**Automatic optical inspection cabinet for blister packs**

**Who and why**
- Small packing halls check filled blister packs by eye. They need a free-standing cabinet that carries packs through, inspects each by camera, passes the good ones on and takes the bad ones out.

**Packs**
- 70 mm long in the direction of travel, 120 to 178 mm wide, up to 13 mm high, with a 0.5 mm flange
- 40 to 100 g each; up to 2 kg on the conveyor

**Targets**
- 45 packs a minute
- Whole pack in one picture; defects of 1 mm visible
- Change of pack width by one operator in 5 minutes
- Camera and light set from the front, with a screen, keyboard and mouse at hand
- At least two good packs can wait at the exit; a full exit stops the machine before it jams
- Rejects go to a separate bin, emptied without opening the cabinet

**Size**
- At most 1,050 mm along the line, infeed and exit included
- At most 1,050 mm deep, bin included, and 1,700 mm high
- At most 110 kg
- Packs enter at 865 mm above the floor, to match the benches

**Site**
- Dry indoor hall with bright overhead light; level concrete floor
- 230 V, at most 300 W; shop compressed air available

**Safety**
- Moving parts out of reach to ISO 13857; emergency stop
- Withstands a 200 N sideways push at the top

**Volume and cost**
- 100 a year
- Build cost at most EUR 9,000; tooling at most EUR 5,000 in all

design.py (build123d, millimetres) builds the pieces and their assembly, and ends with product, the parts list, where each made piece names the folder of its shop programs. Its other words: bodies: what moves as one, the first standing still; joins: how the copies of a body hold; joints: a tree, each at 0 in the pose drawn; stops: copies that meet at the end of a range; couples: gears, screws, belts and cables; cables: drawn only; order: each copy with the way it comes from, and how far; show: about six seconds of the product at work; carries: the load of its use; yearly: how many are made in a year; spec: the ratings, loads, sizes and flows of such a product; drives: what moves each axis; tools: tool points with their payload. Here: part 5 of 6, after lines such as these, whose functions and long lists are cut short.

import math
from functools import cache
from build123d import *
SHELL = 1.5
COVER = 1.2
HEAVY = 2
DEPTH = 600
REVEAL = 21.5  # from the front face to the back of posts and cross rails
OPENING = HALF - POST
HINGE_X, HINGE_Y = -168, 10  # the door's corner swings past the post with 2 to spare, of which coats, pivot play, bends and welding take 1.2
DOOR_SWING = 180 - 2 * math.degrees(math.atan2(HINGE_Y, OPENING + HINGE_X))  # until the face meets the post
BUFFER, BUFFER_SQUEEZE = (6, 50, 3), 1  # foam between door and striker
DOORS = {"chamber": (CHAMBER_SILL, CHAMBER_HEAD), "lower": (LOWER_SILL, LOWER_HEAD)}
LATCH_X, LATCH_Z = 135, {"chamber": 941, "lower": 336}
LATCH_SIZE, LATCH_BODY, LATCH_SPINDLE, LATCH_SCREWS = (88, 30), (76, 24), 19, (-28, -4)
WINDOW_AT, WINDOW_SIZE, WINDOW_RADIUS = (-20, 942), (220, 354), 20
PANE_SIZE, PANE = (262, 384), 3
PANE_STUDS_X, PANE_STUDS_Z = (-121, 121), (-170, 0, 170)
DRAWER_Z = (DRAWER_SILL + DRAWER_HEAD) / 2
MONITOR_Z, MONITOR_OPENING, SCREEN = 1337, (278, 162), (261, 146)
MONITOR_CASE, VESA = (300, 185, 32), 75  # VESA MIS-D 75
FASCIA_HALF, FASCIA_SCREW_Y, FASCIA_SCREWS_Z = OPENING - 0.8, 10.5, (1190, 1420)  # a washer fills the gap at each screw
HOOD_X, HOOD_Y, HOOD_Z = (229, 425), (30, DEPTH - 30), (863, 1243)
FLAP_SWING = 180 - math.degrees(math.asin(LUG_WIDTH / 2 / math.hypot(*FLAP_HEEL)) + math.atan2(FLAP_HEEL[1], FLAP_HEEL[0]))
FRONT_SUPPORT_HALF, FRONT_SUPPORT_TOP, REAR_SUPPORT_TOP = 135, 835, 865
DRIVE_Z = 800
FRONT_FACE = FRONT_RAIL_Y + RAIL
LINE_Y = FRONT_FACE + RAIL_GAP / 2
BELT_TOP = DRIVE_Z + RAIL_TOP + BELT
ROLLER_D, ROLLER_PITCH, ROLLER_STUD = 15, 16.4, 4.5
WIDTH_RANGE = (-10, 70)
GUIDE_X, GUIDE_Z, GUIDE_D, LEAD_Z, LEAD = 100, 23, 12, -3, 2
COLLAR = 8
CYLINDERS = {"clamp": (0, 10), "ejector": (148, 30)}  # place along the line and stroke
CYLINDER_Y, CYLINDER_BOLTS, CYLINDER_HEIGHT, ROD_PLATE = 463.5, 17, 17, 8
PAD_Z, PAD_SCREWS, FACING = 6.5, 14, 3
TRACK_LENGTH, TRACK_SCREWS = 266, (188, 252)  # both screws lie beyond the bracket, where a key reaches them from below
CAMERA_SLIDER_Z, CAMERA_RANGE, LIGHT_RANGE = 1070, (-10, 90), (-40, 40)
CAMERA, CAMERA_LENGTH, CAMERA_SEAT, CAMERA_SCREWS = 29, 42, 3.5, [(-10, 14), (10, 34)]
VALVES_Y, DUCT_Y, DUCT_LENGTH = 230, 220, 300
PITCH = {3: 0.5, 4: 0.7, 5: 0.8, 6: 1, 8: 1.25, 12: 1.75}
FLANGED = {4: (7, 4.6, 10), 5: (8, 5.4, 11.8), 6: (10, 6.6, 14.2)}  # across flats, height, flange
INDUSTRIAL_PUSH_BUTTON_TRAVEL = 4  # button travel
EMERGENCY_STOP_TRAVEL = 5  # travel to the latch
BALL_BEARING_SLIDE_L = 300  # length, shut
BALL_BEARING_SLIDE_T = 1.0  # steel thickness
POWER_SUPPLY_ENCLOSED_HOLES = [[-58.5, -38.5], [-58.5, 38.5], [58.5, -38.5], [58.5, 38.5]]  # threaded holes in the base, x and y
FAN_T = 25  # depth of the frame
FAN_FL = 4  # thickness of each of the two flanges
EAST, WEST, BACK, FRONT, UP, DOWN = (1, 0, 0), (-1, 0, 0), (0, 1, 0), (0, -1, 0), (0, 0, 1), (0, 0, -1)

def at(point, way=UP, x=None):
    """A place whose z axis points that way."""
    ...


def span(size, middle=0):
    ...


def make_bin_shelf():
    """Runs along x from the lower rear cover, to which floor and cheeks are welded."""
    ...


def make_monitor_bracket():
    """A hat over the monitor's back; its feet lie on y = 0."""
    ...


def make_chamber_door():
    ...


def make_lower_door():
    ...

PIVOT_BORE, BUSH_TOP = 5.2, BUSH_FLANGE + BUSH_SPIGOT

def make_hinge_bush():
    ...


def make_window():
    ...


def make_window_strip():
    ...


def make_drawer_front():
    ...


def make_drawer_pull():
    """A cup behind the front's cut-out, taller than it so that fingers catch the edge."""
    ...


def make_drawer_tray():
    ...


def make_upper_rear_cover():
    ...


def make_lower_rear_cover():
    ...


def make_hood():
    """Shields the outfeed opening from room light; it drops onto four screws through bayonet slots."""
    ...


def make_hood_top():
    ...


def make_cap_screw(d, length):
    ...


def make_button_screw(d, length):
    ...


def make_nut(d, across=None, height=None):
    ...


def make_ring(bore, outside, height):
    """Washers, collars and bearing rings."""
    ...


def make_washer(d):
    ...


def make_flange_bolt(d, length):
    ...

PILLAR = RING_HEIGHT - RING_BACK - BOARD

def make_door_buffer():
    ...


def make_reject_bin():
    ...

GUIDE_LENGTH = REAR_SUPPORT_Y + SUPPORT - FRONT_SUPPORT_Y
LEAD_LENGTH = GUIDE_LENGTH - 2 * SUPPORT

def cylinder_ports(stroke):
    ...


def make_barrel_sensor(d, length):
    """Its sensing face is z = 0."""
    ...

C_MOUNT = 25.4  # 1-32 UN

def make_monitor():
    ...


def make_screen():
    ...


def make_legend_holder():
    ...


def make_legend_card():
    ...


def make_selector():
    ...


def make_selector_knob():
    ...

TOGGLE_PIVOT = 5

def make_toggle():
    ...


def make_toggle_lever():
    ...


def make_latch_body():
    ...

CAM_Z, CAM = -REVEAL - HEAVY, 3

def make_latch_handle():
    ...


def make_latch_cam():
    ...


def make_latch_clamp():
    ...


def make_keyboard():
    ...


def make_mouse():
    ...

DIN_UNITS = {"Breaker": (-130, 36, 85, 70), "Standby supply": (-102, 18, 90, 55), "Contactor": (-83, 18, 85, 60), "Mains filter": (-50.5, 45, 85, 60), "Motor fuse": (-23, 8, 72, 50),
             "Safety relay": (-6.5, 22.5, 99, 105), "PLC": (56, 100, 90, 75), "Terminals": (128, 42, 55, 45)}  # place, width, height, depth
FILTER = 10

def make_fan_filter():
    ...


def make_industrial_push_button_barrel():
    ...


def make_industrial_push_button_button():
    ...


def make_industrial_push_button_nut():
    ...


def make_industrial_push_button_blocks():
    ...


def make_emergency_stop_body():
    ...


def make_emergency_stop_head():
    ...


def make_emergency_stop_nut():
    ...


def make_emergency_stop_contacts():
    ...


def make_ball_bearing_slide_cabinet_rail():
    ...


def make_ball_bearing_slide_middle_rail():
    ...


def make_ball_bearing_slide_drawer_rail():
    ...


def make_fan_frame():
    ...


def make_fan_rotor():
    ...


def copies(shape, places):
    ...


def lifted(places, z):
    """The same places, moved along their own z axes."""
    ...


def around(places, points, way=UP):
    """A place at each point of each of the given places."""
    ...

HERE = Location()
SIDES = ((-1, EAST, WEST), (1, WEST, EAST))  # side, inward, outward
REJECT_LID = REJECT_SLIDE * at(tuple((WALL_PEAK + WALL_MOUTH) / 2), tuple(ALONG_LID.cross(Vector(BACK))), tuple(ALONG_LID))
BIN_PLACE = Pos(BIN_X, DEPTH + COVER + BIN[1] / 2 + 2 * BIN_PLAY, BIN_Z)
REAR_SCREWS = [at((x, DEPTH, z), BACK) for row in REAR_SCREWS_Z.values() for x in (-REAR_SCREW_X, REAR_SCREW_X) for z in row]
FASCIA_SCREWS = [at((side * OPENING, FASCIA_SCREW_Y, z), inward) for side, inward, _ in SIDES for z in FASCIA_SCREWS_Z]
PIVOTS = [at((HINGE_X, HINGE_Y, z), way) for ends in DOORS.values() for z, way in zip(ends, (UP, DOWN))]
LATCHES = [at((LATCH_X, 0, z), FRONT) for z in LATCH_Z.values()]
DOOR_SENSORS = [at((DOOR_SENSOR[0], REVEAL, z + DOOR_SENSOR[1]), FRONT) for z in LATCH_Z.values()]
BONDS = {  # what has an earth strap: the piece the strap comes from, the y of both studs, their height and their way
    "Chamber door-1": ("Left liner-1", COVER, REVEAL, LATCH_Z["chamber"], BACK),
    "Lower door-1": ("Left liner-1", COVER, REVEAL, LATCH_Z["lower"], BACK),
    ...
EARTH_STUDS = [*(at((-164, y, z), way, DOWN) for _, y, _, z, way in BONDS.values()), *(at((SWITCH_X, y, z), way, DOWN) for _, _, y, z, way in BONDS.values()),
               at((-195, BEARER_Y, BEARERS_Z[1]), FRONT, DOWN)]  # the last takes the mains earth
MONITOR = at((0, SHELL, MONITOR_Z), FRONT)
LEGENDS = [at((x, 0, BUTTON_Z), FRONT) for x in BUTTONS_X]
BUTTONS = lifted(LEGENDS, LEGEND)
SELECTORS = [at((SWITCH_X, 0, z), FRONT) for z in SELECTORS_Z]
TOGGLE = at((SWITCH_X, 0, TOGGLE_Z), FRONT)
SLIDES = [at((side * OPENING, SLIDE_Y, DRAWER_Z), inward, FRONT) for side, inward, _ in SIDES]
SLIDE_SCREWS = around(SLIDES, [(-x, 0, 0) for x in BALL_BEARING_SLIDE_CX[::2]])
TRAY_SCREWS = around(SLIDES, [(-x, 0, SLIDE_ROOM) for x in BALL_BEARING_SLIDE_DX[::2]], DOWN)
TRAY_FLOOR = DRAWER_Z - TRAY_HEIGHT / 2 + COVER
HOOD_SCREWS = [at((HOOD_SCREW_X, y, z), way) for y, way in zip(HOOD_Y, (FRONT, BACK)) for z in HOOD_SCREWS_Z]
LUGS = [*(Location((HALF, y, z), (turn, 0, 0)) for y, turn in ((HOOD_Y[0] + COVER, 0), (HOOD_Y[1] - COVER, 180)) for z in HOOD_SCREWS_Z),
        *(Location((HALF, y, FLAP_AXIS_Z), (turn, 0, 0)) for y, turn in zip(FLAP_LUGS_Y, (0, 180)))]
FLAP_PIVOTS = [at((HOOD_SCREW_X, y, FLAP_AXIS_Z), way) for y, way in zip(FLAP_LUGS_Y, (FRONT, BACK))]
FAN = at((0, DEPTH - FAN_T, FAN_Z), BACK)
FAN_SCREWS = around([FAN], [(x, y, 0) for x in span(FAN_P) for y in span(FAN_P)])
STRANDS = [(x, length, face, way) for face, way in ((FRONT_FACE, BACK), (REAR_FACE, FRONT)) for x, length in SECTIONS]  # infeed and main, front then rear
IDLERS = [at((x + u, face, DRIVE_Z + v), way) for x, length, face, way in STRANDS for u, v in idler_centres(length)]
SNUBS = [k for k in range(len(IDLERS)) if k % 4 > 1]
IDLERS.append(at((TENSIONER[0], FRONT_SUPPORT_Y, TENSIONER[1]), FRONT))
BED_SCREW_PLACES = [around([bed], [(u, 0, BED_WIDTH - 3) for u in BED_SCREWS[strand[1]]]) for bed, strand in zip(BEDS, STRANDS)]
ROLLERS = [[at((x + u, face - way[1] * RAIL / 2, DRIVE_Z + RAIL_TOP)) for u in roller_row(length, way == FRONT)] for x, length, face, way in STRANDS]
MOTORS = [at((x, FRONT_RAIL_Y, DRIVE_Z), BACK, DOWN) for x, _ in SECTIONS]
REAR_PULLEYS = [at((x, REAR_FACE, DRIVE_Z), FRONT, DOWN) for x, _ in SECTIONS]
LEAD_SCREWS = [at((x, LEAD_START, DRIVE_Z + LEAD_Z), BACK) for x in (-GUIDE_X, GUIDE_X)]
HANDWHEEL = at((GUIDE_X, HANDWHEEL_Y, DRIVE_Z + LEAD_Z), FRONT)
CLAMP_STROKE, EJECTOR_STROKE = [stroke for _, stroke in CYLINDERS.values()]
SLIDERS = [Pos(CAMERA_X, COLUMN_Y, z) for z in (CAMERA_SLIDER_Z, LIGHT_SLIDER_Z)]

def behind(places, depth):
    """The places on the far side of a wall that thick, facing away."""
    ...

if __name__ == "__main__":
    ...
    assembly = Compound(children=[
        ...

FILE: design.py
        *copies(make_washer(4), FASCIA_SCREWS),  # Fascia washer
        *copies(make_button_screw(4, 6), lifted(FASCIA_SCREWS, OPENING - FASCIA_HALF + SHELL)),  # Fascia screw
        MONITOR * make_monitor(),  # Monitor-1
        MONITOR * make_screen(),  # Screen-1
        Pos(0, SHELL, MONITOR_Z) * make_monitor_bracket(),  # Monitor bracket-1
        *copies(make_button_screw(4, 8), around([MONITOR], [(x, y, -MONITOR_CASE[2] - SHELL) for x in span(VESA) for y in span(VESA)], DOWN)),  # Monitor screw
        *copies(make_legend_holder(), LEGENDS),  # Legend holder
        *copies(make_legend_card(), LEGENDS),  # Legend card
        *copies(make_industrial_push_button_barrel(), BUTTONS[:3]),  # Button barrel
        BUTTONS[0] * make_industrial_push_button_button(),  # Start button-1
        BUTTONS[1] * make_industrial_push_button_button(),  # Pause button-1
        BUTTONS[2] * make_industrial_push_button_button(),  # Reset button-1
        *copies(make_industrial_push_button_nut(), BUTTONS[:3]),  # Button nut
        *copies(make_industrial_push_button_blocks(), BUTTONS[:3]),  # Button contacts
        BUTTONS[3] * make_emergency_stop_body(),  # Emergency stop body-1
        BUTTONS[3] * make_emergency_stop_head(),  # Emergency stop head-1
        BUTTONS[3] * make_emergency_stop_nut(),  # Emergency stop nut-1
        BUTTONS[3] * make_emergency_stop_contacts(),  # Emergency stop contacts-1
        *copies(make_selector(), SELECTORS),  # Selector
        *copies(make_selector_knob(), SELECTORS),  # Selector knob
        *copies(make_nut(16, 19, 4), behind(SELECTORS, SHELL)),  # Selector nut
        TOGGLE * make_toggle(),  # Toggle switch-1
        TOGGLE * make_toggle_lever(),  # Toggle lever-1
        TOGGLE * make_ring(6.2, 24, 1),  # Toggle dial-1
        TOGGLE * Pos(0, 0, 1) * make_nut(6, 8, 2),  # Toggle nut-1

        HERE * make_chamber_door(),  # Chamber door-1
        HERE * make_lower_door(),  # Lower door-1
        *copies(make_hinge_bush(), PIVOTS + FLAP_PIVOTS),  # Hinge bush
        *copies(make_button_screw(5, 10), lifted(PIVOTS + FLAP_PIVOTS, BUSH_TOP)),  # Hinge screw
        at((WINDOW_AT[0], COVER, WINDOW_AT[1]), BACK) * make_window(),  # Window-1
        *copies(make_window_strip(), [at((WINDOW_AT[0] + x, COVER + PANE, WINDOW_AT[1]), BACK) for x in PANE_STUDS_X]),  # Window strip
        *copies(make_latch_body(), LATCHES),  # Latch body
        *copies(make_latch_handle(), LATCHES),  # Latch handle
        *copies(make_latch_clamp(), LATCHES),  # Latch clamp
        *copies(make_latch_cam(), LATCHES),  # Latch cam
        *copies(make_button_screw(4, 8), around(LATCHES, [(0, y, -16) for y in LATCH_SCREWS], DOWN)),  # Latch screw
        *copies(make_flange_bolt(4, 8), around(LATCHES, [(0, LATCH_SPINDLE, CAM_Z - CAM)], DOWN)),  # Cam screw
        *copies(make_door_buffer(), [at((OPENING - 0.5 - BUFFER[0] / 2, REVEAL, z + 15), FRONT) for z in LATCH_Z.values()]),  # Door buffer
        *copies(make_barrel_sensor(12, 40), lifted(DOOR_SENSORS, REVEAL - 4)),  # Door sensor
        *copies(make_nut(12, 17, 4), DOOR_SENSORS + behind(DOOR_SENSORS, HEAVY)),  # Door sensor nut
        Pos(0, 0, DRAWER_Z) * make_drawer_front(),  # Drawer front-1
        Location((0, COVER + 14, DRAWER_Z), (0, 0, 180)) * make_drawer_pull(),  # Drawer pull-1
        Pos(0, 0, DRAWER_Z) * make_drawer_tray(),  # Drawer tray-1
        *copies(make_ball_bearing_slide_cabinet_rail(), SLIDES),  # Cabinet rail
        *copies(make_ball_bearing_slide_middle_rail(), SLIDES),  # Middle rail
        *copies(make_ball_bearing_slide_drawer_rail(), SLIDES),  # Drawer rail
        *copies(make_button_screw(4, 6), lifted(SLIDE_SCREWS + TRAY_SCREWS, BALL_BEARING_SLIDE_T)),  # Slide screw
        Pos(0, 95, TRAY_FLOOR) * make_keyboard(),  # Keyboard-1
        Pos(80, 215, TRAY_FLOOR) * make_mouse(),  # Mouse-1
        HERE * make_hood(),  # Hood-1
        Pos(HOOD_X[0], HOOD_Y[0], HOOD_Z[1]) * make_hood_top(),  # Hood top-1
        *copies(make_button_screw(5, 8), HOOD_SCREWS),  # Hood screw
        Pos(0, DEPTH, 0) * make_lower_rear_cover(),  # Lower rear cover-1
        BIN_PLACE * Rot(0, 0, 90) * make_bin_shelf(),  # Bin shelf-1
        BIN_PLACE * Pos(0, 0, SHELL) * make_reject_bin(),  # Reject bin-1
        Pos(0, DEPTH, 0) * make_upper_rear_cover(),  # Upper rear cover-1
        *copies(make_button_screw(4, 6), lifted(REAR_SCREWS, COVER)),  # Cover screw
        FAN * make_fan_frame(),  # Fan frame-1
        FAN * make_fan_rotor(),  # Fan rotor-1
        FAN * Pos(0, 0, FAN_T + COVER) * make_fan_filter(),  # Fan filter-1
        *copies(make_cap_screw(4, 20), lifted(FAN_SCREWS, FAN_T + COVER + FILTER)),  # Fan screw
        *copies(make_nut(4), behind(FAN_SCREWS, FAN_FL - FAN_T)),  # Fan nut
    ])


def made(name, material, finish):
    return {name: {"folder": name.lower().replace(" ", "_"), "material": material, "finish": finish}}


def bought(name, sold_as, finish=None, grams=None, material=None, threads=(), **more):
    entry = {"bought": sold_as, "finish": finish, "grams": grams, "material": material, "threads": list(threads), **more}
    return {name: {key: value for key, value in entry.items() if value}}


def thread(d, start, end, male=False, pitch=None):
    return {"male": male, "d": d, "pitch": pitch or PITCH[d], "from": list(start), "to": list(end)}


def axial(d, z0, z1, male=False, pitch=None):
    return [thread(d, (0, 0, z0), (0, 0, z1), male, pitch)]


def some(name, first, last=None):
    """Names of copies first to last; one number counts from 1."""
    return [f"{name}-{k}" for k in (range(first, last + 1) if last else range(1, first + 1))]


def share(name, lists, k):
    """Names of the copies that stand at the kth of these lists of places."""
    before = sum(map(len, lists[:k]))
    return some(name, before + 1, before + len(lists[k]))


def put(names, way=None, travel=40):
    names = [names] if isinstance(names, str) else names
    return {"put": names, "from": list(way), "travel": travel} if way else {"put": names}


def lead(names, *moves):
    """For pieces that come in by several straight moves, given from their place outward."""
    return {**put(names), "path": [list(move) for move in moves]}


def group(name, *steps):
    return {"group": name, "steps": list(steps)}


def each(names, partner, how):
    return [[name, partner, how] for name in names]


def pairs(names, partners, how):
    return [[name, partner, how] for name, partner in zip(names, partners)]


def joint(name, kind, on, point, axis, travel=None, **more):
    return {"name": name, "type": kind, "on": on, "moves": name, "at": list(point), "axis": list(axis), **({"range": list(travel)} if travel else {}), **more}


GREY, STEEL, ALUMINIUM, STAINLESS, ACETAL = "#cfcfc4 paint", "steel DC01", "aluminium 6061-T6", "stainless steel 304", "acetal (POM)"
PAINTED = ["Base", "Left side", "Right side", "Front frame", "Roof", "Left liner", "Right liner", "Cross rail", "Shelf", "Reject slide", "Reject lid", "Bearer", "Slide carrier", "Striker", "Hood lug", "Fascia", "Monitor bracket",
           "Chamber door", "Lower door", "Window strip", "Drawer front", "Drawer pull", "Drawer tray", "Hood", "Hood top", "Lower rear cover", "Upper rear cover", "Bin shelf", "Entry guard"]
ANODISED = ["Deck", "Front support", "Rear support", "Infeed front rail", "Main front rail", "Infeed rear rail", "Main rear rail", "Link plate", "Rail spacer", "Idler", "Motor pulley",
            "Rear pulley", "Slider", "Camera holder"]
STANDARD = {  # set screws, and screws and nuts on the conveyor, cylinders, sliders, hinges and fan, go in with medium threadlocker
    "CLINCH M4": ["Clinch nut", "Wall nut"], "CLINCH M5": ["Pivot nut", "Lug nut"], "STUD M6x16": ["Plate stud", "Regulator stud"], "STANDOFF M3x10": ["Standoff"],
    "ISO7089 M3": ["Supply washer"], "ISO7089 M4": ["Fascia washer", "Track washer"], "ISO7089 M5": ["Column washer"], "ISO7089 M6": ["Plate washer", "Valve washer"], "ISO7089 M8": ["Beam washer"],
    "ISO4032 M4": ["Fan nut", "Earth nut"], "ISO4032 M6": ["Plate nut", "Regulator nut"], "ISO4032 M12": ["Foot lock nut"],
    "ISO7380 M3x6": ["Supply screw", "Board screw"], "ISO7380 M3x8": ["Ring screw", "Retainer screw", "Coupling guard screw"],
    "ISO7380 M4x6": ["Rail screw", "Fascia screw", "Slide screw", "Computer screw", "Cover screw", "Guard screw", "Shutter screw", "Shaft cap screw", "Transfer screw"],
    "ISO7380 M4x8": ["Driver screw", "Monitor screw", "Latch screw", "Deflector screw"], "ISO7380 M4x10": ["Stop screw", "Track screw"], "ISO7380 M5x6": ["Column stop"],
    "ISO7380 M5x8": ["Hood screw"], "ISO7380 M5x10": ["Hinge screw", "Deck screw"], "ISO7380 M6x8": ["Duct screw"],
    "ISO4762 M3x10": ["Bracket screw", "Flange screw", "Pad screw"], "ISO4762 M3x16": ["Camera screw"], "ISO4762 M3x20": ["Bed screw"], "ISO4762 M3x25": ["Cylinder screw"],
    "ISO4762 M4x10": ["Arm screw"], "ISO4762 M4x12": ["Bush screw", "Link screw", "Shaft guard screw"], "ISO4762 M4x35": ["Holder screw"], "ISO4762 M4x20": ["Fan screw"],
    "ISO4762 M5x12": ["Motor screw"], "ISO4762 M5x60": ["Support screw"], "ISO4762 M5x25": ["Idler screw"], "ISO4762 M5x35": ["Tensioner screw"],
    "ISO4762 M6x10": ["Corner screw"], "ISO4762 M6x30": ["Valve screw"], "ISO4762 M6x40": ["Cross screw"], "ISO4762 M6x45": ["Spacer screw"],
    "ISO4762 M8x20": ["Deck bolt"], "ISO4762 M8x25": ["Post screw"], "ISO4762 M8x45": ["Beam screw"],
    "ISO2338 6x16": ["Dowel"], "ISO2338 4x12": ["Link dowel"], "ISO4026 M4x4": ["Collar screw"], "ISO4026 M4x6": ["Pulley set screw", "Shaft set screw", "Handwheel screw"], "ISO4026 M5x16": ["Guide screw"],
    "BEARING 625": ["Idler inner ring", "Idler outer ring"], "BEARING 608": ["Screw inner ring", "Screw outer ring"], "BEARING 6902": ["Pulley inner ring", "Pulley outer ring"],
}
STEPPER = "NEMA stepper motor 23, 56 x 56, D shaft 8, 1.2 N m"
PUSH_BUTTON = "industrial push button 22 mm, momentary, flush, 1 NO"
STOP_BUTTON = "emergency stop button 22 mm, 40 mm head, twist release, 2 NC"
BALL_SLIDE = "ball-bearing drawer slide 35 x 300, full extension, hold-in detent, 25 kg"
FOOT = "bolt-down levelling foot M12 x 50, base 50 with a lug for an M10 floor anchor, 450 kg"
SUPPLY = "enclosed power supply 24 V 150 W, 6.5 A, 159 x 97 x 30"
AXIAL_FAN = "axial fan 120 x 120 x 25, 24 V, 135 m3/h"
TOOTHED_PULLEY = "timing pulley HTD 3M, 30 teeth, 9 mm belt, bore 8"
FLUSH_LATCH = "flush cabinet latch 88 x 30 with key and cam"
LEFT_LEAD, RIGHT_LEAD = (f"lead screw Tr10x2 x {LEAD_LENGTH} with bronze flange nut, journal 8 j6 x {journal}" for journal in (34, 58))
CLAMP_UNIT, EJECTOR_UNIT = (f"twin-rod air cylinder 10 x {stroke} with two reed switches 24 V 10 mA, 39 N at 2.5 bar" for stroke in (CLAMP_STROKE, EJECTOR_STROKE))
SELECTOR = "selector switch 16 mm, square bezel, 2 positions, 3 A 250 V"
PANEL_MONITOR = "open-frame monitor 11.6 inch, 24 V 10 W"
TOGGLE_SWITCH = "toggle switch M6 on-off-on with dial plate, 3 A"
ROLLER_TRACK = f"mini roller track 25 x 23 x {TRACK_LENGTH}, wheels 13"

PIECES = [
    *(made(name, STEEL, GREY) for name in PAINTED),
    *(made(name, ALUMINIUM, "aluminium") for name in ANODISED),
    *(made(name, ALUMINIUM, "#1a1a1c anodised") for name in ("Light arm", "Ring housing", "Pad")),
    *(made(name, "aluminium 6063-T6", "aluminium") for name in ("Gantry post", "Side beam", "Cross beam", "Column")),
    *(made(name, STAINLESS, "stainless steel") for name in ("Infeed plate", "Sensor bracket", "Reject deflector", "Coupling guard", "Shaft guard", "Shaft cap", "Shutter", "Bearing retainer", "Track nut")),
    made("Exit flap", "aluminium 5052-H32", "aluminium"),
    *(made(name, STAINLESS, "#55575b stainless steel") for name in ("Chute", "Chute bracket", "Transfer plate")),
    made("Foot plate", "mild steel S235", GREY),
    *(made(name, ACETAL, "black plastic") for name in ("Infeed bed", "Main bed", "Chute stop")),
    *(made(name, "free-cutting steel 11SMnPb30", "blackened steel") for name in ("Idler spacer", "Cross shaft")),
    made("Interface board", "FR4", "green"),
    made("Ring board", "FR4", "white"),
    made("Electrical plate", ALUMINIUM, "aluminium"),  # left bare for earthing
    made("Hinge bush", "brass C360", "brass"),
    made("Guide bush", "phosphor bronze", "bronze"),
    made("Window", "acrylic", "pink clear"),
    made("Diffuser", "acrylic", "white plastic"),
    *(bought(name, sold_as) for sold_as, names in STANDARD.items() for name in names),
    bought("Foot weld nut", "hexagon weld nut DIN 929 M12", "steel", 14, "mild steel S235", axial(12, 0, 10)),
    bought("Deck weld nut", "hexagon weld nut DIN 929 M8", "steel", 5, "mild steel S235", axial(8, 0, 6.5)),
    bought("Shaft guard nut", "self-clinching nut M4 for stainless sheet, hardened", "stainless steel", 0.7, "stainless steel 420", axial(4, -0.9, 2)),
    bought("Tension nut", "square nut DIN 557 M5", "blackened steel", 1.4, "steel", axial(5, 0, 4)),
    bought("Tensioner nut", "serrated flange nut M5, class 8, zinc plated", "zinc steel", 2, "steel", axial(5, 0, FLANGED[5][1])),
    *(bought(name, "weld stud M4 x 12, ISO 13918 PT, steel 4.8, copper plated", "copper", 1.04, "mild steel S235", axial(4, 2, 12, True)) for name in ("Weld stud", "Earth stud")),
    *(bought(name, "serrated flange nut M4, class 8, zinc plated", "zinc steel", 1.5, "steel", axial(4, 0, FLANGED[4][1])) for name in ("Stud nut", "Earth lock nut")),
    bought("Earth lug", "crimp ring terminal M4, 0.5-1.5 mm2", "tin", 0.6, "copper"),
    *(bought(name, "thick washer DIN 7349 M6, 6.4 x 17 x 3", "zinc steel", 4.6, "steel") for name in ("Spacer washer", "Cross washer")),
    bought("Cam screw", "serrated hex flange bolt M4 x 8, class 8.8, zinc plated", "zinc steel", 2.5, "steel", axial(4, 0, -8, True)),
    bought("Ring pillar", f"hexagon pillar M3 x {PILLAR:g}, male and female", "chrome", 2.6, "brass", [*axial(3, 0, -6, True), *axial(3, PILLAR - 7, PILLAR)]),
    bought("Lead sleeve", "rubber grommet for a 6 mm hole in a 2 mm wall, gripping a 3.5 mm lead", "black rubber", 0.2, "rubber"),
    bought("Wall sleeve", "rubber grommet for a 6 mm hole in a 1.5 mm wall, gripping a 3.5 mm lead", "black rubber", 0.2, "rubber"),
    bought("Pad facing", "self-adhesive soft EPDM sponge 3 thick, 70 long, with two holes", "black rubber", 0.6, "foam"),
    bought("Door buffer", "self-adhesive EPDM foam strip 6 x 3, 50 long", "black rubber", 0.2, "foam"),
    bought("Column screw", "hex flange bolt M5 x 35, class 8.8, zinc plated, DIN 6921", "zinc steel", 7, "steel", axial(5, -19, -35, True)),
    bought("Beam nut", "hammer nut for profile 30, slot 8, M6, steel", "zinc steel", 3.2, "steel", axial(6, 1.6, -4.2)),
    bought("Column nut", "hammer nut for profile 20, slot 6, M5, steel", "zinc steel", 1, "steel", axial(5, 1.3, -3.1)),
    bought("Circlip", "shaft circlip DIN 471 15 x 1, groove 14.3 x 1.1", "blackened steel", 0.7, "spring steel", flexible=True),
    bought("Foot stud", FOOT, "zinc steel", 71.7, "steel", axial(12, 0, 50, True)),
    bought("Foot base", FOOT, "zinc steel", 160, "steel"),
    bought("Gland", "GLAND M16", "black plastic"),
    bought("Gland nut", "gland lock nut M16 x 1.5", "black plastic", 2, "PA6", axial(16, 0, 5, pitch=1.5)),
    bought("Air inlet", "bulkhead push-in union for 6 mm tube, M14 x 1", "chrome", 22, "brass", axial(14, 0, -20, True, 1)),
    bought("Air inlet nut", "bulkhead push-in union for 6 mm tube, M14 x 1", "chrome", 3, "brass", axial(14, 0, 4, pitch=1)),
    bought("Grommet", "snap-in cable grommet for a 30 mm hole in 2 mm sheet, bore 25", "black plastic", 2.5, "PA6"),
    bought("Mains plug", "mains plug CEE 7/7 on a cord 3 x 1 mm2, 10 A", "black plastic", 60, "PVC"),

    bought("Regulator", "filter regulator G1/4, 0.5 to 4 bar, with gauge, manual drain, 24 V 2.5 W dump valve, pressure switch, bracket and 6 mm fittings", "dark grey paint", 600, "aluminium"),
    bought("DIN rail", "top-hat rail 35 x 7.5 x 330", "zinc steel", 110, "steel"),
    bought("Breaker", "circuit breaker C10 with 30 mA residual-current trip, 2 poles, 230 V", "white plastic", 220, "PA6 V0"),
    bought("Standby supply", "power supply for top-hat rail, 230 V to 24 V 15 W, short-circuit proof", "dark grey plastic", 80, "PC-ABS V0"),
    bought("Contactor", "modular contactor, 2 poles, 20 A, coil 24 V 3 W", "white plastic", 130, "PA6 V0"),
    bought("Motor fuse", "fuse terminal block with a 5 x 20 fuse T4A", "grey plastic", 18, "PA6 V0"),
    bought("Mains filter", "mains filter 230 V 10 A for top-hat rail", "aluminium", 250, "aluminium"),
    bought("Safety relay", "safety relay 24 V, two channels, 3 NO 6 A", "yellow plastic", 190, "PA6 V0"),
    bought("PLC", "PLC 24 V 8 W, 16 inputs, 14 transistor outputs, 2 pulse axes, Ethernet", "dark grey plastic", 430, "PC-ABS V0"),
    bought("Terminals", "row of 8 terminal blocks 2.5 mm2: five with fuses of 0.5 to 4 A, two for 0 V, one for earth", "grey plastic", 90, "PA6 V0"),
    bought("Power supply", SUPPLY, "aluminium", 480, "aluminium", [thread(3, (*p, 0), (*p, 2)) for p in POWER_SUPPLY_ENCLOSED_HOLES]),
    bought("Terminal cover", SUPPLY, "clear", 2, "PC"),
    bought("Stepper driver", "stepper driver 24 V, 4.2 A, 3200 steps a turn", "black paint", 280, "aluminium"),
    bought("Computer", "fanless industrial computer 24 V 60 W, two Ethernet ports", "black paint", 4200, "aluminium"),
    bought("Guide roller", "guide roller 15 x 8, coned acetal tyre on a ball bearing, M3 stud", "black plastic", 4, "steel", axial(3, 0, -ROLLER_STUD, True)),  # the tyre turns on its stud
    bought("Infeed belt", "endless antistatic flat belt 15 x 1.5 x 455, ground to thickness within 0.05", "#1f9c86 rubber", 13, "TPU", flexible=True),
    bought("Main belt", "endless antistatic flat belt 15 x 1.5 x 967, ground to thickness within 0.05", "#1f9c86 rubber", 27, "TPU", flexible=True),
    bought("Width belt", "timing belt round-tooth 3 mm, 9 wide, endless, 492 long, 164 teeth", "black rubber", 10, "rubber", flexible=True),
    bought("Motor caps", STEPPER, "black paint", 105.8, "die-cast aluminium"),
    bought("Motor stator", STEPPER, "#4a4640 paint", 584.8, "laminated steel"),
    bought("Motor shaft", STEPPER, "ground steel", 9.4, "stainless steel 303"),
    bought("Coupling", "flexible beam coupling 25 x 30 with clamp hubs, D bores 12 and 8, 2 N m rated, 4 N m peak, 2 degrees", "aluminium", 30, "aluminium"),
    bought("Guide shaft", f"hardened and ground guide rod 12 g6 x {GUIDE_LENGTH}", "chrome", 332, "hardened shaft steel"),
    bought("Left lead screw", LEFT_LEAD, "steel", 190, STAINLESS),
    bought("Right lead screw", RIGHT_LEAD, "steel", 200, STAINLESS),
    bought("Left lead nut", LEFT_LEAD, "bronze", 36, "phosphor bronze"),
    bought("Right lead nut", RIGHT_LEAD, "bronze", 36, "phosphor bronze"),
    bought("Stop collar", "threaded stop collar Tr10x2, 18 x 8", "blackened steel", 10, "steel", [thread(4, (0, 5, COLLAR / 2), (0, 9, COLLAR / 2))]),
    bought("Width pulley", TOOTHED_PULLEY, "aluminium", 24.3, "aluminium", [thread(4, (4, 0, 3.75), (10, 0, 3.75)), thread(4, (0, 4, 3.75), (0, 10, 3.75))]),
    bought("Width pulley screws", TOOTHED_PULLEY, "blackened steel", 0.8, "steel", [thread(4, (4, 0, 3.75), (9, 0, 3.75), True), thread(4, (0, 4, 3.75), (0, 9, 3.75), True)]),
    bought("Handwheel", "three-spoke handwheel 80, bore 8", "black plastic", 70, "PA6-GF30", [thread(4, (0, 4, 8), (0, 12, 8))]),
    *(bought(f"{name} cylinder", unit, "aluminium", 60 + 1.2 * stroke, "aluminium", [thread(5, port, (*port[:2], port[2] - 5)) for port in cylinder_ports(stroke)])
      for name, unit, stroke in (("Clamp", CLAMP_UNIT, CLAMP_STROKE), ("Ejector", EJECTOR_UNIT, EJECTOR_STROKE))),
    *(bought(f"{name} rods", unit, "steel", 32 + 0.4 * stroke, STAINLESS, [thread(3, (x, -ROD_PLATE - 0.5, PAD_Z), (x, -0.5, PAD_Z)) for x in (-PAD_SCREWS, PAD_SCREWS)])
      for name, unit, stroke in (("Clamp", CLAMP_UNIT, CLAMP_STROKE), ("Ejector", EJECTOR_UNIT, EJECTOR_STROKE))),
    *(bought(f"{name} switch", unit, "black plastic", 2, "PA6") for name, unit in (("Clamp", CLAMP_UNIT), ("Ejector", EJECTOR_UNIT))),
    bought("Air elbow", "throttling air elbow M5 for 4 mm tube", "white plastic", 6, "brass", axial(5, 0, -4, True)),
    bought("Valve block", "manifold with two spring-return 5/2 solenoid valves 24 V 2.5 W, fittings and silencer", "black plastic", 420, "aluminium"),
    bought("Photo sensor", "diffuse photoelectric sensor M8, 24 V 15 mA, 30 mm", "chrome", 12, "brass", axial(8, -1, -35, True, 1)),
    bought("Photo sensor nut", "sensor nut M8 x 1", "chrome", 2.5, "brass", axial(8, 0, 4, pitch=1)),
    bought("Door sensor", "inductive safety switch M12, 24 V 20 mA, 4 mm", "chrome", 30, "brass", axial(12, -1, -40, True, 1)),
    bought("Flap sensor", "inductive safety switch M12, 24 V 20 mA, 4 mm on any metal, two outputs 0.2 A", "chrome", 30, "brass", axial(12, -1, -40, True, 1)),
    bought("Reject sensor", "photoelectric sensor M12 with background suppression, 24 V 20 mA, set to 40 mm", "chrome", 30, "brass", axial(12, -1, -40, True, 1)),
    *(bought(name, "sensor nut M12 x 1", "chrome", 4, "brass", axial(12, 0, 4, pitch=1)) for name in ("Door sensor nut", "Flap sensor nut", "Reject sensor nut")),
    bought("Reject bin", "Euro container 300 x 200 x 170", "#a81428 plastic", 560, "PP"),
    bought("Roller track", ROLLER_TRACK, "aluminium", 120, "aluminium"),
    bought("Track wheels", ROLLER_TRACK, "black plastic", 40, ACETAL),  # each wheel turns by itself
    bought("Sample pack", "blister pack under inspection", "white plastic", 100, "PET", prop=True),
    bought("Corner bracket", "die-cast corner bracket 28 x 28 for profile 30", "aluminium", 15, "aluminium A380"),
    bought("Cable duct", f"slotted wiring duct 30 x 40 x {DUCT_LENGTH}", "dark grey plastic", 70, "PVC"),
    bought("Clamp knob", "knurled clamping knob 19, M5 x 20", "black plastic", 7, "steel", axial(5, 0, -20, True)),
    bought("Camera", "GigE colour camera 29 x 29, 2/3 inch, 5 megapixels, C mount, 24 V 3 W", "black paint", 90, "aluminium",
           [*axial(C_MOUNT, 0, 5, pitch=0.794), *(thread(3, (x, CAMERA / 2, z - CAMERA_SEAT), (x, CAMERA / 2 - 4, z - CAMERA_SEAT)) for x, z in CAMERA_SCREWS)]),
    bought("Lens", "C-mount lens 5 mm f/2.8 for a 2/3 inch sensor", "black paint", 95, "aluminium", axial(C_MOUNT, 0, 4, True, 0.794)),
    bought("Monitor", PANEL_MONITOR, "black plastic", 1300, "steel", [thread(4, (x, y, -MONITOR_CASE[2]), (x, y, 8 - MONITOR_CASE[2])) for x in span(VESA) for y in span(VESA)]),
    bought("Screen", PANEL_MONITOR, "#f2f8fb plastic", 200, "PC"),
    bought("Legend holder", "legend holder for 22 mm buttons", "black plastic", 1.5, "ABS"),
    bought("Legend card", "legend holder for 22 mm buttons", "white plastic", 0.3, "ABS"),
    bought("Button barrel", PUSH_BUTTON, "chrome", 12, "PA6", axial(22, -1, -14, True, 1.5)),
    *(bought(f"{name} button", PUSH_BUTTON, f"{colour} plastic", 2.5, "PC") for name, colour in (("Start", "#0c8a4c"), ("Pause", "#a81428"), ("Reset", "#e8a414"))),
    bought("Button nut", PUSH_BUTTON, "black plastic", 3, "PA6", axial(22, -2, -7, pitch=1.5)),
    bought("Button contacts", PUSH_BUTTON, "dark grey plastic", 19, "PA6"),
    bought("Emergency stop body", STOP_BUTTON, "chrome", 14, "PA6", axial(22, -13, -0.5, True, 1.5)),
    bought("Emergency stop head", STOP_BUTTON, "#e8302c plastic", 14, "PC"),
    bought("Emergency stop nut", STOP_BUTTON, "black plastic", 4, "PA6", axial(22, -8, -2, pitch=1.5)),
    bought("Emergency stop contacts", STOP_BUTTON, "dark grey plastic", 28, "PA6"),
    bought("Selector", SELECTOR, "black plastic", 10, "PA6", axial(16, -1, -12, True, 1)),
    bought("Selector knob", SELECTOR, "black plastic", 1.5, "PA6"),
    bought("Selector nut", SELECTOR, "black plastic", 1, "PA6", axial(16, 0, 4, pitch=1)),
    bought("Toggle switch", TOGGLE_SWITCH, "chrome", 4.5, "brass", axial(6, -1, 7, True, 0.75)),
    bought("Toggle lever", TOGGLE_SWITCH, "chrome", 0.7, "brass"),
    bought("Toggle dial", TOGGLE_SWITCH, "white paint", 1.2, "aluminium"),
    bought("Toggle nut", TOGGLE_SWITCH, "chrome", 0.5, "brass", axial(6, 0, 2, pitch=0.75)),
    bought("Latch body", FLUSH_LATCH, "#b4b6c6 paint", 110, "zinc", [thread(4, (0, y, -14), (0, y, -6)) for y in LATCH_SCREWS]),
    bought("Latch handle", FLUSH_LATCH, "#a4a6ba paint", 32, "zinc", [thread(4, (0, LATCH_SPINDLE, CAM_Z - CAM), (0, LATCH_SPINDLE, CAM_Z - CAM + 10))]),
    bought("Latch clamp", FLUSH_LATCH, "zinc steel", 30, "steel"),
    bought("Latch cam", FLUSH_LATCH, "zinc steel", 18, "steel"),
    *(bought(name, BALL_SLIDE, "zinc steel", grams, "steel") for name, grams in (("Cabinet rail", 111), ("Middle rail", 105), ("Drawer rail", 84))),
    bought("Keyboard", "compact wireless keyboard", "black plastic", 380, "ABS"),
    bought("Mouse", "wireless mouse", "black plastic", 80, "ABS"),
    bought("Fan frame", AXIAL_FAN, "black plastic", 101.5, "PBT-GF30"),
    bought("Fan rotor", AXIAL_FAN, "black plastic", 70, "PBT-GF30"),  # it turns whenever the power is on
    bought("Fan filter", "fan guard with filter mat, 120", "black plastic", 45, "ABS"),
]

RAILS = ["Infeed front rail-1", "Main front rail-1", "Infeed rear rail-1", "Main rear rail-1"]
BED_NAMES = ["Infeed bed-1", "Main bed-1", "Infeed bed-2", "Main bed-2"]
BELT_NAMES = ["Infeed belt-1", "Main belt-1", "Infeed belt-2", "Main belt-2"]
WHEELS = ["infeed drive", "main drive", "infeed rear pulley", "main rear pulley"]
WHEEL_NAMES = some("Motor pulley", 2) + some("Rear pulley", 2)
COUNT = len(IDLERS)
FRONT_IDLERS = 8
PUSHED = {**{name.lower(): (f"{name} button-1", INDUSTRIAL_PUSH_BUTTON_TRAVEL) for name in ("Start", "Pause", "Reset")}, "emergency stop": ("Emergency stop head-1", EMERGENCY_STOP_TRAVEL)}
SELECTOR_NAMES = ["power selector", "mode selector"]

BODIES = {
    "cabinet": ["Base-1"],
    "width": [*RAILS[:2], *BED_NAMES[:2], *BELT_NAMES[:2], "Link plate-1", *some("Link screw", 4), *share("Bed screw", BED_SCREW_PLACES, 0), *share("Bed screw", BED_SCREW_PLACES, 1),
              *share("Guide roller", ROLLERS, 0), *share("Guide roller", ROLLERS, 1), *some("Idler spacer", FRONT_IDLERS), *some("Idler screw", FRONT_IDLERS),
              *some("Idler inner ring", 2 * FRONT_IDLERS), *some("Tension nut", 4), *some("Motor caps", 2), *some("Motor stator", 2), *some("Motor screw", 8),
              *some("Guide bush", 2), *some("Bush screw", 4), "Left lead nut-1", "Right lead nut-1", *some("Flange screw", 4),
              *some("Link dowel", 4), "Shutter-1", *some("Shutter screw", 2), "Reject deflector-1", *some("Deflector screw", 2), "Coupling guard-1", *some("Coupling guard screw", 2)],
    **{WHEELS[k - 1]: [f"Motor shaft-{k}", f"Motor pulley-{k}", f"Pulley set screw-{k}", f"Coupling-{k}", f"Cross shaft-{k}"] for k in (1, 2)},
    **{WHEELS[k + 1]: [f"Rear pulley-{k}", f"Pulley inner ring-{k}", f"Circlip-{k}"] for k in (1, 2)},
    **{f"idler {k}": [f"Idler-{k}", *some("Idler outer ring", 2 * k - 1, 2 * k)] for k in range(1, COUNT + 1)},
    "handwheel": ["Right lead screw-1", "Handwheel-1", "Handwheel screw-1", "Width pulley-2", "Width pulley screws-2", *some("Screw inner ring", 3, 4), *some("Stop collar", 2), *some("Collar screw", 2)],
    "left screw": ["Left lead screw-1", "Width pulley-1", "Width pulley screws-1", *some("Screw inner ring", 2)],
    "clamp": ["Clamp rods-1", "Pad-1", "Pad facing-1", *some("Pad screw", 2)],
    "ejector": ["Ejector rods-1", "Pad-2", *some("Pad screw", 3, 4)],
    "camera": ["Slider-1", "Clamp knob-1", "Guide screw-1", "Camera holder-1", *some("Holder screw", 2), "Camera-1", "Lens-1", *some("Camera screw", 2)],
    "light": ["Slider-2", "Clamp knob-2", "Guide screw-2", "Light arm-1", *some("Arm screw", 4), "Ring housing-1", "Ring board-1", *some("Ring pillar", 3), *some("Ring screw", 3), "Diffuser-1", "Lead sleeve-1"],
    "chamber door": ["Chamber door-1", "Window-1", *some("Window strip", 2), *some("Weld stud", 6), *some("Stud nut", 6), "Earth stud-1", "Earth nut-1", "Earth lug-1", "Earth lock nut-1",
                     "Latch body-1", "Latch clamp-1", *some("Latch screw", 2)],
    "lower door": ["Lower door-1", "Earth stud-2", "Earth nut-2", "Earth lug-2", "Earth lock nut-2", "Latch body-2", "Latch clamp-2", *some("Latch screw", 3, 4)],
    **{f"{name} latch": [f"Latch handle-{k}", f"Latch cam-{k}", f"Cam screw-{k}"] for k, name in enumerate(DOORS, 1)},
    "flap": ["Exit flap-1"],
    "left slide": ["Middle rail-1"],
    "right slide": ["Middle rail-2"],
    "drawer": ["Drawer tray-1", "Drawer front-1", "Drawer pull-1", *some("Drawer rail", 2), *some("Slide screw", 5, 8), *some("Clinch nut", 21, 24), "Keyboard-1", "Mouse-1"],
    **{name: [copy] for name, (copy, _) in PUSHED.items()},
    **{name: [f"Selector knob-{k}"] for k, name in enumerate(SELECTOR_NAMES, 1)},
    "toggle": ["Toggle lever-1"],
    "pack": ["Sample pack-1"],
}

JOINS = [  # sheet is TIG welded in stitches, with outside seams ground flush; studs are stud welded; all steel is coated afterwards
    *each(["Left side-1", "Right side-1", "Front frame-1", *some("Foot plate", 4)], "Base-1", "weld"), *pairs(some("Foot weld nut", 4), some("Foot plate", 4), "weld"),
    *each(["Left side-1", "Right side-1", "Left liner-1", "Right liner-1", *some("Cross rail", 3)], "Front frame-1", "weld"),
    *each(["Left side-1", "Right side-1", "Front frame-1"], "Roof-1", "weld"), ["Bin shelf-1", "Lower rear cover-1", "weld"], ["Reject bin-1", "Bin shelf-1", "rests"],
    *pairs(some("Wall nut", 6), ["Left side-1"] * 4 + ["Right side-1"] * 2, "press"), *each(some("Wall sleeve", 2), "Left side-1", "snap"),
    *each(["Left liner-1", "Shelf-1", "Slide carrier-1", *some("Bearer", 2)], "Left side-1", "weld"),
    *each(["Right liner-1", "Shelf-1", "Slide carrier-2", *some("Bearer", 2), *some("Hood lug", len(LUGS)), "Reject slide-1"], "Right side-1", "weld"),
    *each(some("Striker", 2), "Right liner-1", "weld"), *each([*some("Deck weld nut", 4), "Reject slide-1"], "Shelf-1", "weld"),
    *each(some("Weld stud", 6), "Chamber door-1", "weld"), *each(some("Weld stud", 7, 10), "Fascia-1", "weld"),
    *pairs(some("Earth stud", len(EARTH_STUDS)), [*BONDS, *(bond[0] for bond in BONDS.values()), "Bearer-2"], "weld"),
    *pairs(some("Lug nut", len(LUGS)), some("Hood lug", len(LUGS)), "press"), *each(some("Shaft guard nut", 2), "Shaft guard-1", "press"), *each(some("Regulator stud", 2), "Left side-1", "press"),
    *each(["Drawer pull-1", "Drawer tray-1"], "Drawer front-1", "weld"), ["Hood top-1", "Hood-1", "weld"], ["Reject lid-1", "Reject slide-1", "weld"], ["Chute-1", "Chute bracket-1", "weld"],
    *pairs(some("Clinch nut", 28), (["Left side-1"] * 3 + ["Right side-1"] * 3) * 2 + ["Left liner-1"] * 2 + ["Right liner-1"] * 2
           + ["Slide carrier-1"] * 2 + ["Slide carrier-2"] * 2 + ["Drawer tray-1"] * 4 + ["Base-1"] * 4, "press"),
    *pairs(some("Pivot nut", 4), ["Cross rail-3", "Fascia-1", "Cross rail-1", "Cross rail-2"], "press"),
    *pairs(some("Plate stud", 4), ["Bearer-1"] * 2 + ["Bearer-2"] * 2, "press"), *each(some("Standoff", 4), "Electrical plate-1", "press"),
    *each([f"{name}-1" for name in DIN_UNITS], "DIN rail-1", "snap"),
    *[[f"Idler outer ring-{k}", f"Idler-{(k + 1) // 2}", "press"] for k in range(1, 2 * COUNT + 1)],
    *pairs(some("Pulley outer ring", 2), RAILS[2:], "press"), *pairs(some("Pulley inner ring", 2), some("Rear pulley", 2), "press"),
    *pairs(some("Screw outer ring", 4), ["Front support-1", "Rear support-1"] * 2, "press"),
    *pairs(some("Screw inner ring", 4), ["Left lead screw-1"] * 2 + ["Right lead screw-1"] * 2, "press"),
    *each(some("Dowel", 2), "Deck-1", "press"), *pairs(some("Link dowel", 8), ["Link plate-1"] * 4 + ["Link plate-2"] * 4, "press"), *each(some("Grommet", 4), "Shelf-1", "snap"),
    *pairs(some("Coupling", 2) * 2, some("Motor pulley", 2) + some("Cross shaft", 2), "clamp"), ["Pad facing-1", "Pad-1", "glue"],
    ["Lead sleeve-1", "Ring housing-1", "snap"], *pairs(some("Door buffer", 2), some("Striker", 2), "glue"), *each(["Keyboard-1", "Mouse-1"], "Drawer tray-1", "rests"),
]

TURNS = 360 / LEAD  # degrees of the handwheel for a millimetre of width
STAGE = BALL_BEARING_SLIDE_L / 2  # travel of each stage of a drawer slide
JOINTS = [
    joint("handwheel", "hinge", "cabinet", HANDWHEEL.position, FRONT, [v * TURNS for v in WIDTH_RANGE]),
    joint("left screw", "hinge", "cabinet", LEAD_SCREWS[0].position, FRONT),
    joint("width", "slide", "cabinet", (0, FRONT_FACE, DRIVE_Z + GUIDE_Z), BACK, WIDTH_RANGE),
    *(joint(name, "hinge", "width", place.position, BACK) for name, place in zip(WHEELS[:2], MOTORS)),
    *(joint(name, "hinge", "cabinet", place.position, BACK) for name, place in zip(WHEELS[2:], REAR_PULLEYS)),
    *(joint(f"idler {k}", "hinge", "width" if k <= FRONT_IDLERS else "cabinet", place.position, BACK) for k, place in enumerate(IDLERS, 1)),
    *(joint(name, "slide", "cabinet", (x, CYLINDER_Y, REAR_SUPPORT_TOP + CYLINDER_HEIGHT / 2), FRONT, (0, stroke)) for name, (x, stroke) in CYLINDERS.items()),
    joint("camera", "slide", "cabinet", SLIDERS[0].position, UP, CAMERA_RANGE, holds_by=["Clamp knob-1", "Column-1"]),
    joint("light", "slide", "cabinet", SLIDERS[1].position, UP, LIGHT_RANGE, holds_by=["Clamp knob-2", "Column-1"]),
    *(joint(f"{name} door", "hinge", "cabinet", (HINGE_X, HINGE_Y, sill), DOWN, (0, round(DOOR_SWING, 1)), after={f"{name} latch": 90}) for name, (sill, _) in DOORS.items()),
    *(joint(f"{name} latch", "hinge", f"{name} door", (LATCH_X, 0, z + LATCH_SPINDLE), BACK, (0, 90), holds_by=[f"Latch cam-{k}", f"Striker-{k}"])
      for k, (name, z) in enumerate(LATCH_Z.items(), 1)),  # the latch's own catch also holds the handle until its button is pressed
    joint("flap", "hinge", "cabinet", FLAP_PIVOTS[0].position, FRONT, (0, round(FLAP_SWING, 1)), holds_by="load"),
    joint("left slide", "slide", "cabinet", SLIDES[0].position, FRONT, (0, STAGE)),
    joint("right slide", "slide", "cabinet", SLIDES[1].position, FRONT, (0, STAGE), after={"left slide": STAGE}),
    joint("drawer", "slide", "left slide", SLIDES[0].position, FRONT, (0, STAGE), after={"left slide": STAGE, "right slide": STAGE}),  # both slides run out together with the drawer
    *(joint(name, "slide", "cabinet", place.position, BACK, (0, travel)) for (name, (_, travel)), place in zip(PUSHED.items(), BUTTONS)),
    *(joint(name, "hinge", "cabinet", place.position, FRONT, (0, 90)) for name, place in zip(SELECTOR_NAMES, SELECTORS)),
    joint("toggle", "hinge", "cabinet", (TOGGLE * Pos(0, 0, TOGGLE_PIVOT)).position, EAST, (-12, 12)),
    joint("pack", "slide", "cabinet", (0, LINE_Y, BELT_TOP), WEST, (-200, 450), loose=True),  # the belts carry it by friction, on to the chute or the reject slide
]

COUPLES = [
    {"follows": "width", "drive": "handwheel", "ratio": 1 / TURNS, "between": ["Right lead nut-1", "Right lead screw-1"], "unit": True},  # the left screw pushes its nut in step, so the rail can't cock
    {"follows": "left screw", "drive": "handwheel", "between": ["Width pulley-1", "Width pulley-2"], "belt": "Width belt-1"},
    {"follows": f"idler {COUNT}", "drive": "handwheel", "between": [f"Idler-{COUNT}", "Width pulley-2"], "belt": "Width belt-1", "crossed": True},
    *({"follows": WHEELS[k + 1], "drive": WHEELS[k - 1], "ratio": 1, "between": [f"Rear pulley-{k}", f"Cross shaft-{k}"]} for k in (1, 2)),  # no gears: a hexagon slides in a hexagon bore
    *({"follows": f"idler {k + 1}", "drive": WHEELS[k // 4], "between": [f"Idler-{k + 1}", WHEEL_NAMES[k // 4]], "belt": BELT_NAMES[k // 4], **({"crossed": True} if k in SNUBS else {})} for k in range(COUNT - 1)),
]

END_STOPS = [
    {"joint": "width", "at": WIDTH_RANGE[0], "between": ["Right lead nut-1", "Stop collar-1"]},
    {"joint": "width", "at": WIDTH_RANGE[1], "between": ["Right lead nut-1", "Stop collar-2"]},
    {"joint": "light", "at": LIGHT_RANGE[0], "between": ["Slider-2", "Column washer-1"]},
    {"joint": "light", "at": LIGHT_RANGE[1], "between": ["Light arm-1", "Column washer-2"]},
    {"joint": "camera", "at": CAMERA_RANGE[0], "between": ["Slider-1", "Column washer-2"]},
    {"joint": "camera", "at": CAMERA_RANGE[1], "between": ["Slider-1", "Column washer-3"]},
    *({"joint": f"{name} door", "at": 0, "between": [f"{name.title()} door-1", f"Door buffer-{k}"]} for k, name in enumerate(DOORS, 1)),
    *({"joint": f"{name} door", "at": round(DOOR_SWING, 1), "between": [f"{name.title()} door-1", "Front frame-1"]} for name in DOORS),
    {"joint": "flap", "at": 0, "between": ["Exit flap-1", "Transfer plate-1"]},
    {"joint": "flap", "at": round(FLAP_SWING, 1), "between": ["Exit flap-1", "Hood lug-5"]},
]


def fit_idler(k, way, screw=None):
    """The idler takes its two bearings on the bench, then goes on over its spacer."""
    bearings = [put([f"Idler outer ring-{n}", f"Idler inner ring-{n}"], way, 20) for n in (2 * k - 1, 2 * k)]
    return [put(f"Idler spacer-{k}", way, 20), group(f"idler set {k}", put(f"Idler-{k}"), *bearings), put(f"@idler set {k}", way, 30), put(screw or f"Idler screw-{k}", way, 40)]


def build_rail(k):
    """One of the four rails with its pulley, bed, idlers, belt and guide rollers."""
    way, n = STRANDS[k][3], k % 2 + 1
    out = FRONT if way == BACK else BACK
    if k < 2:
        drive = [put([f"Motor caps-{n}", f"Motor stator-{n}", f"Motor shaft-{n}"], out), put(some("Motor screw", 4 * n - 3, 4 * n), out, 70),
                 put(f"Motor pulley-{n}", way), put(f"Pulley set screw-{n}", WEST, 15)]
    else:
        drive = [put([f"Pulley outer ring-{n}", f"Pulley inner ring-{n}"], out, 20), put(f"Rear pulley-{n}", way), put(f"Circlip-{n}", out, 15),
                 put(f"Bearing retainer-{n}", out, 15), put(some("Retainer screw", 3 * n - 2, 3 * n), out, 15)]
    return [put(RAILS[k]), *drive, put(BED_NAMES[k], way), put(share("Bed screw", BED_SCREW_PLACES, k), way, 30),
            *(step for i in range(4 * k + 1, 4 * k + 5) for step in fit_idler(i, way)), put(some("Tension nut", 2 * k + 1, 2 * k + 2), out, 15),
            {"put": [BELT_NAMES[k]], "in_place": "wound"},  # an endless belt, slipped on from the side with the snub idlers slack
            put(share("Guide roller", ROLLERS, k), UP, 20)]


def fit_link(k, way, screws):
    """The link plate takes its dowels on the press, then goes onto its main rail."""
    return [group(f"link {k}", put(f"Link plate-{k}"), put(some("Link dowel", 4 * k - 3, 4 * k), way, 20)), put(f"@link {k}", way, 20), put(some("Link screw", *screws), way, 20)]


def fit_latch(k):
    return [put([f"Latch body-{k}", f"Latch handle-{k}"], FRONT), put(f"Latch clamp-{k}", BACK), put(some("Latch screw", 2 * k - 1, 2 * k), BACK, 20)]


def earth(k, *moves):
    return [lead(f"{name}-{k}", *moves) for name in ("Earth nut", "Earth lug", "Earth lock nut")]


def hammer_nuts(names, way, travel):
    """They are fed along their slot from the profile's end."""
    return [put(name, way, travel) for name in names]


ORDER = [
    put("Base-1"), put(some("Clinch nut", 25, 28), DOWN, 10), put(some("Foot plate", 4), UP), put(some("Foot weld nut", 4), UP),
    group("left wall", put("Left side-1"), put(some("Clinch nut", 3) + some("Clinch nut", 7, 9), FRONT, 10), put(some("Regulator stud", 2) + some("Wall nut", 4), EAST, 20), put(some("Earth stud", 9, 10), FRONT),
          group("left carrier", put("Slide carrier-1"), put(some("Clinch nut", 17, 18), WEST, 10)), put("@left carrier", EAST, 60)),
    put("@left wall", WEST, 80),
    group("right wall", put("Right side-1"), put(some("Clinch nut", 4, 6) + some("Clinch nut", 10, 12), FRONT, 10), put(some("Wall nut", 5, 6), WEST, 10),
          *(step for k, way in enumerate((BACK, BACK, FRONT, FRONT, BACK, FRONT), 1) for step in (group(f"lug {k}", put(f"Hood lug-{k}"), put(f"Lug nut-{k}", way, 10)), put(f"@lug {k}", EAST))),
          group("right carrier", put("Slide carrier-2"), put(some("Clinch nut", 19, 20), EAST, 10)), put("@right carrier", WEST, 60)),
    put("@right wall", EAST, 80),
    *(step for k in (1, 2) for step in (group(f"bearer {k}", put(f"Bearer-{k}"), put(some("Plate stud", 2 * k - 1, 2 * k), BACK, 20)), put(f"@bearer {k}", UP, 1400))),
    put("Earth stud-11", FRONT),
    group("shelf", put("Shelf-1"), put(some("Deck weld nut", 4), DOWN)), put("@shelf", FRONT, 620),
    group("reject duct", put("Reject slide-1"), put("Reject lid-1", REJECT_LID.z_axis.direction)), lead("@reject duct", (-20, 0, 0), (0, 0, -35), (0, 320, 0)),
    group("front", put("Front frame-1"),
          *(step for k, nut in ((1, 3), (2, 4), (3, 1)) for step in (group(f"cross rail {k}", put(f"Cross rail-{k}"), put(f"Pivot nut-{nut}", UP if k == 2 else DOWN, 10)), put(f"@cross rail {k}", BACK))),
          group("left post", put("Left liner-1"), put(some("Clinch nut", 13, 14), WEST, 10), put(some("Earth stud", 6, 8), BACK)), put("@left post", BACK),
          group("right post", put("Right liner-1"), put(some("Clinch nut", 15, 16), EAST, 10), put(some("Striker", 2), BACK)), put("@right post", BACK)),
    lead("@front", (0, 0, 45), (0, -650, 0)), put("Roof-1", UP, 80),
    put(some("Foot lock nut", 4), DOWN), *(put([f"Foot stud-{k}", f"Foot base-{k}"], DOWN, 70) for k in range(1, 5)),
    put("Gland-1", BACK), put("Gland nut-1", FRONT, 25), put("Air inlet-1", WEST), lead("Air inlet nut-1", (70, 0, 0), (0, 260, 0)),
    put("Reject sensor-1", REJECT_LID.z_axis.direction, 80), lead("Reject sensor nut-1", -25 * REJECT_LID.z_axis.direction, -140 * REJECT_LID.x_axis.direction, (0, 0, 60), (0, 220, 0)),
    put("Reject sensor nut-2", REJECT_LID.z_axis.direction, 90),
    put("Flap sensor-1", EAST, 60), put("Flap sensor nut-1", EAST), lead("Flap sensor nut-2", (-50, 0, 0), (0, 220, 0)),
    lead(some("Grommet", 2), (0, 0, 20), (50, 0, 0), (0, 120, 0)), lead(some("Grommet", 3, 4), (0, 0, 20), (-50, 0, 0), (0, 120, 0)),
    put("Regulator-1", WEST), put(some("Regulator nut", 2), WEST, 70), put(some("Wall sleeve", 2), WEST, 15),
    *(step for k in (6, 7, 8) for step in earth(k, (0, 30, 0), (60, 0, 0), (0, -100, 0))),
    *(step for k in (9, 10) for step in earth(k, (0, -30, 0), (60, 0, 0), (0, 100, 0))), *earth(11, (0, -30, 0), (60, 0, 0), (0, -420, 0)),
    *(put([f"Cabinet rail-{k}", f"Middle rail-{k}"], inward) for k, (_, inward, _) in enumerate(SIDES, 1)), put(some("Slide screw", 2), EAST, 25), put(some("Slide screw", 3, 4), WEST, 25),
    put(some("Door sensor", 2), BACK, 60), put(some("Door sensor nut", 2), FRONT), put(some("Door sensor nut", 3, 4), BACK), put(some("Door buffer", 2), FRONT),

    group("electrics", put("Electrical plate-1"), put(some("Standoff", 4), BACK, 15), put("DIN rail-1", FRONT), put(some("Rail screw", 2), FRONT),
          put([f"{name}-1" for name in DIN_UNITS], FRONT), *(put([f"Power supply-{k}", f"Terminal cover-{k}"], FRONT) for k in (1, 2)),
          put(some("Supply washer", 8), BACK, 15), put(some("Supply screw", 8), BACK, 15),
          put(some("Stepper driver", 2), FRONT), put(some("Driver screw", 4), FRONT, 50), put("Interface board-1", FRONT), put(some("Board screw", 4), FRONT)),
    lead("@electrics", (0, -60, 0), (-13, 0, 0), (0, -400, 0)), put(some("Plate washer", 4), FRONT, 20), put(some("Plate nut", 4), FRONT, 20),
    lead("Computer-1", (0, 0, 60), (0, -320, 0)), put(some("Computer screw", 4), UP, 20),

    group("optics", put("Deck-1"), put(some("Dowel", 2), UP, 20), put(some("Gantry post", 2), UP), put(some("Post screw", 2), DOWN),
          put(["Beam nut-2", "Beam nut-4"], UP, 40), put(some("Side beam", 2), UP), put(["Beam nut-1", "Beam nut-3"], FRONT, 500),
          put(some("Beam washer", 2), UP), put(some("Beam screw", 2), UP, 60), put(some("Corner bracket", 2), FRONT, 500),
          put(["Corner screw-1", "Corner screw-3"], DOWN), put(["Corner screw-2", "Corner screw-4"], FRONT),
          *hammer_nuts([f"Beam nut-{k}" for k in (5, 6, 8, 7, 10, 9)], FRONT, 420),
          put("Cross beam-1", UP), put(some("Cross washer", 2), UP), put(some("Cross screw", 2), UP, 60),
          put("Valve block-1", UP), put(some("Valve washer", 2), UP), put(some("Valve screw", 2), UP, 70), put("Cable duct-1", UP), put(some("Duct screw", 2), UP, 60),
          group("column", put("Column-1"), *hammer_nuts(some("Column nut", 5), UP, 290), put(some("Column washer", 3), FRONT), put(some("Column stop", 3), FRONT)),
          put("@column", FRONT), put(some("Column screw", 2), BACK, 50),
          put(some("Slider", 2), FRONT), put(some("Guide screw", 2), EAST, 25), put(some("Clamp knob", 2), WEST, 30),
          group("ring light", put("Ring housing-1"), put("Lead sleeve-1", EAST, 15), put("Ring board-1", DOWN), put(some("Ring pillar", 3), DOWN), put("Diffuser-1", DOWN),
                put(some("Ring screw", 3), DOWN), put("Light arm-1", UP), put(some("Arm screw", 2), UP)),
          put("@ring light", FRONT, 60), put(some("Arm screw", 3, 4), UP, 20),
          group("camera head", put("Camera holder-1"), put("Camera-1", FRONT), put(some("Camera screw", 2), BACK, 50), put("Lens-1", DOWN)),
          put("@camera head", FRONT, 60), put(some("Holder screw", 2), FRONT, 80)),
    lead("@optics", (0, 0, 12), (0, 600, 0)), put(some("Deck bolt", 4), UP),
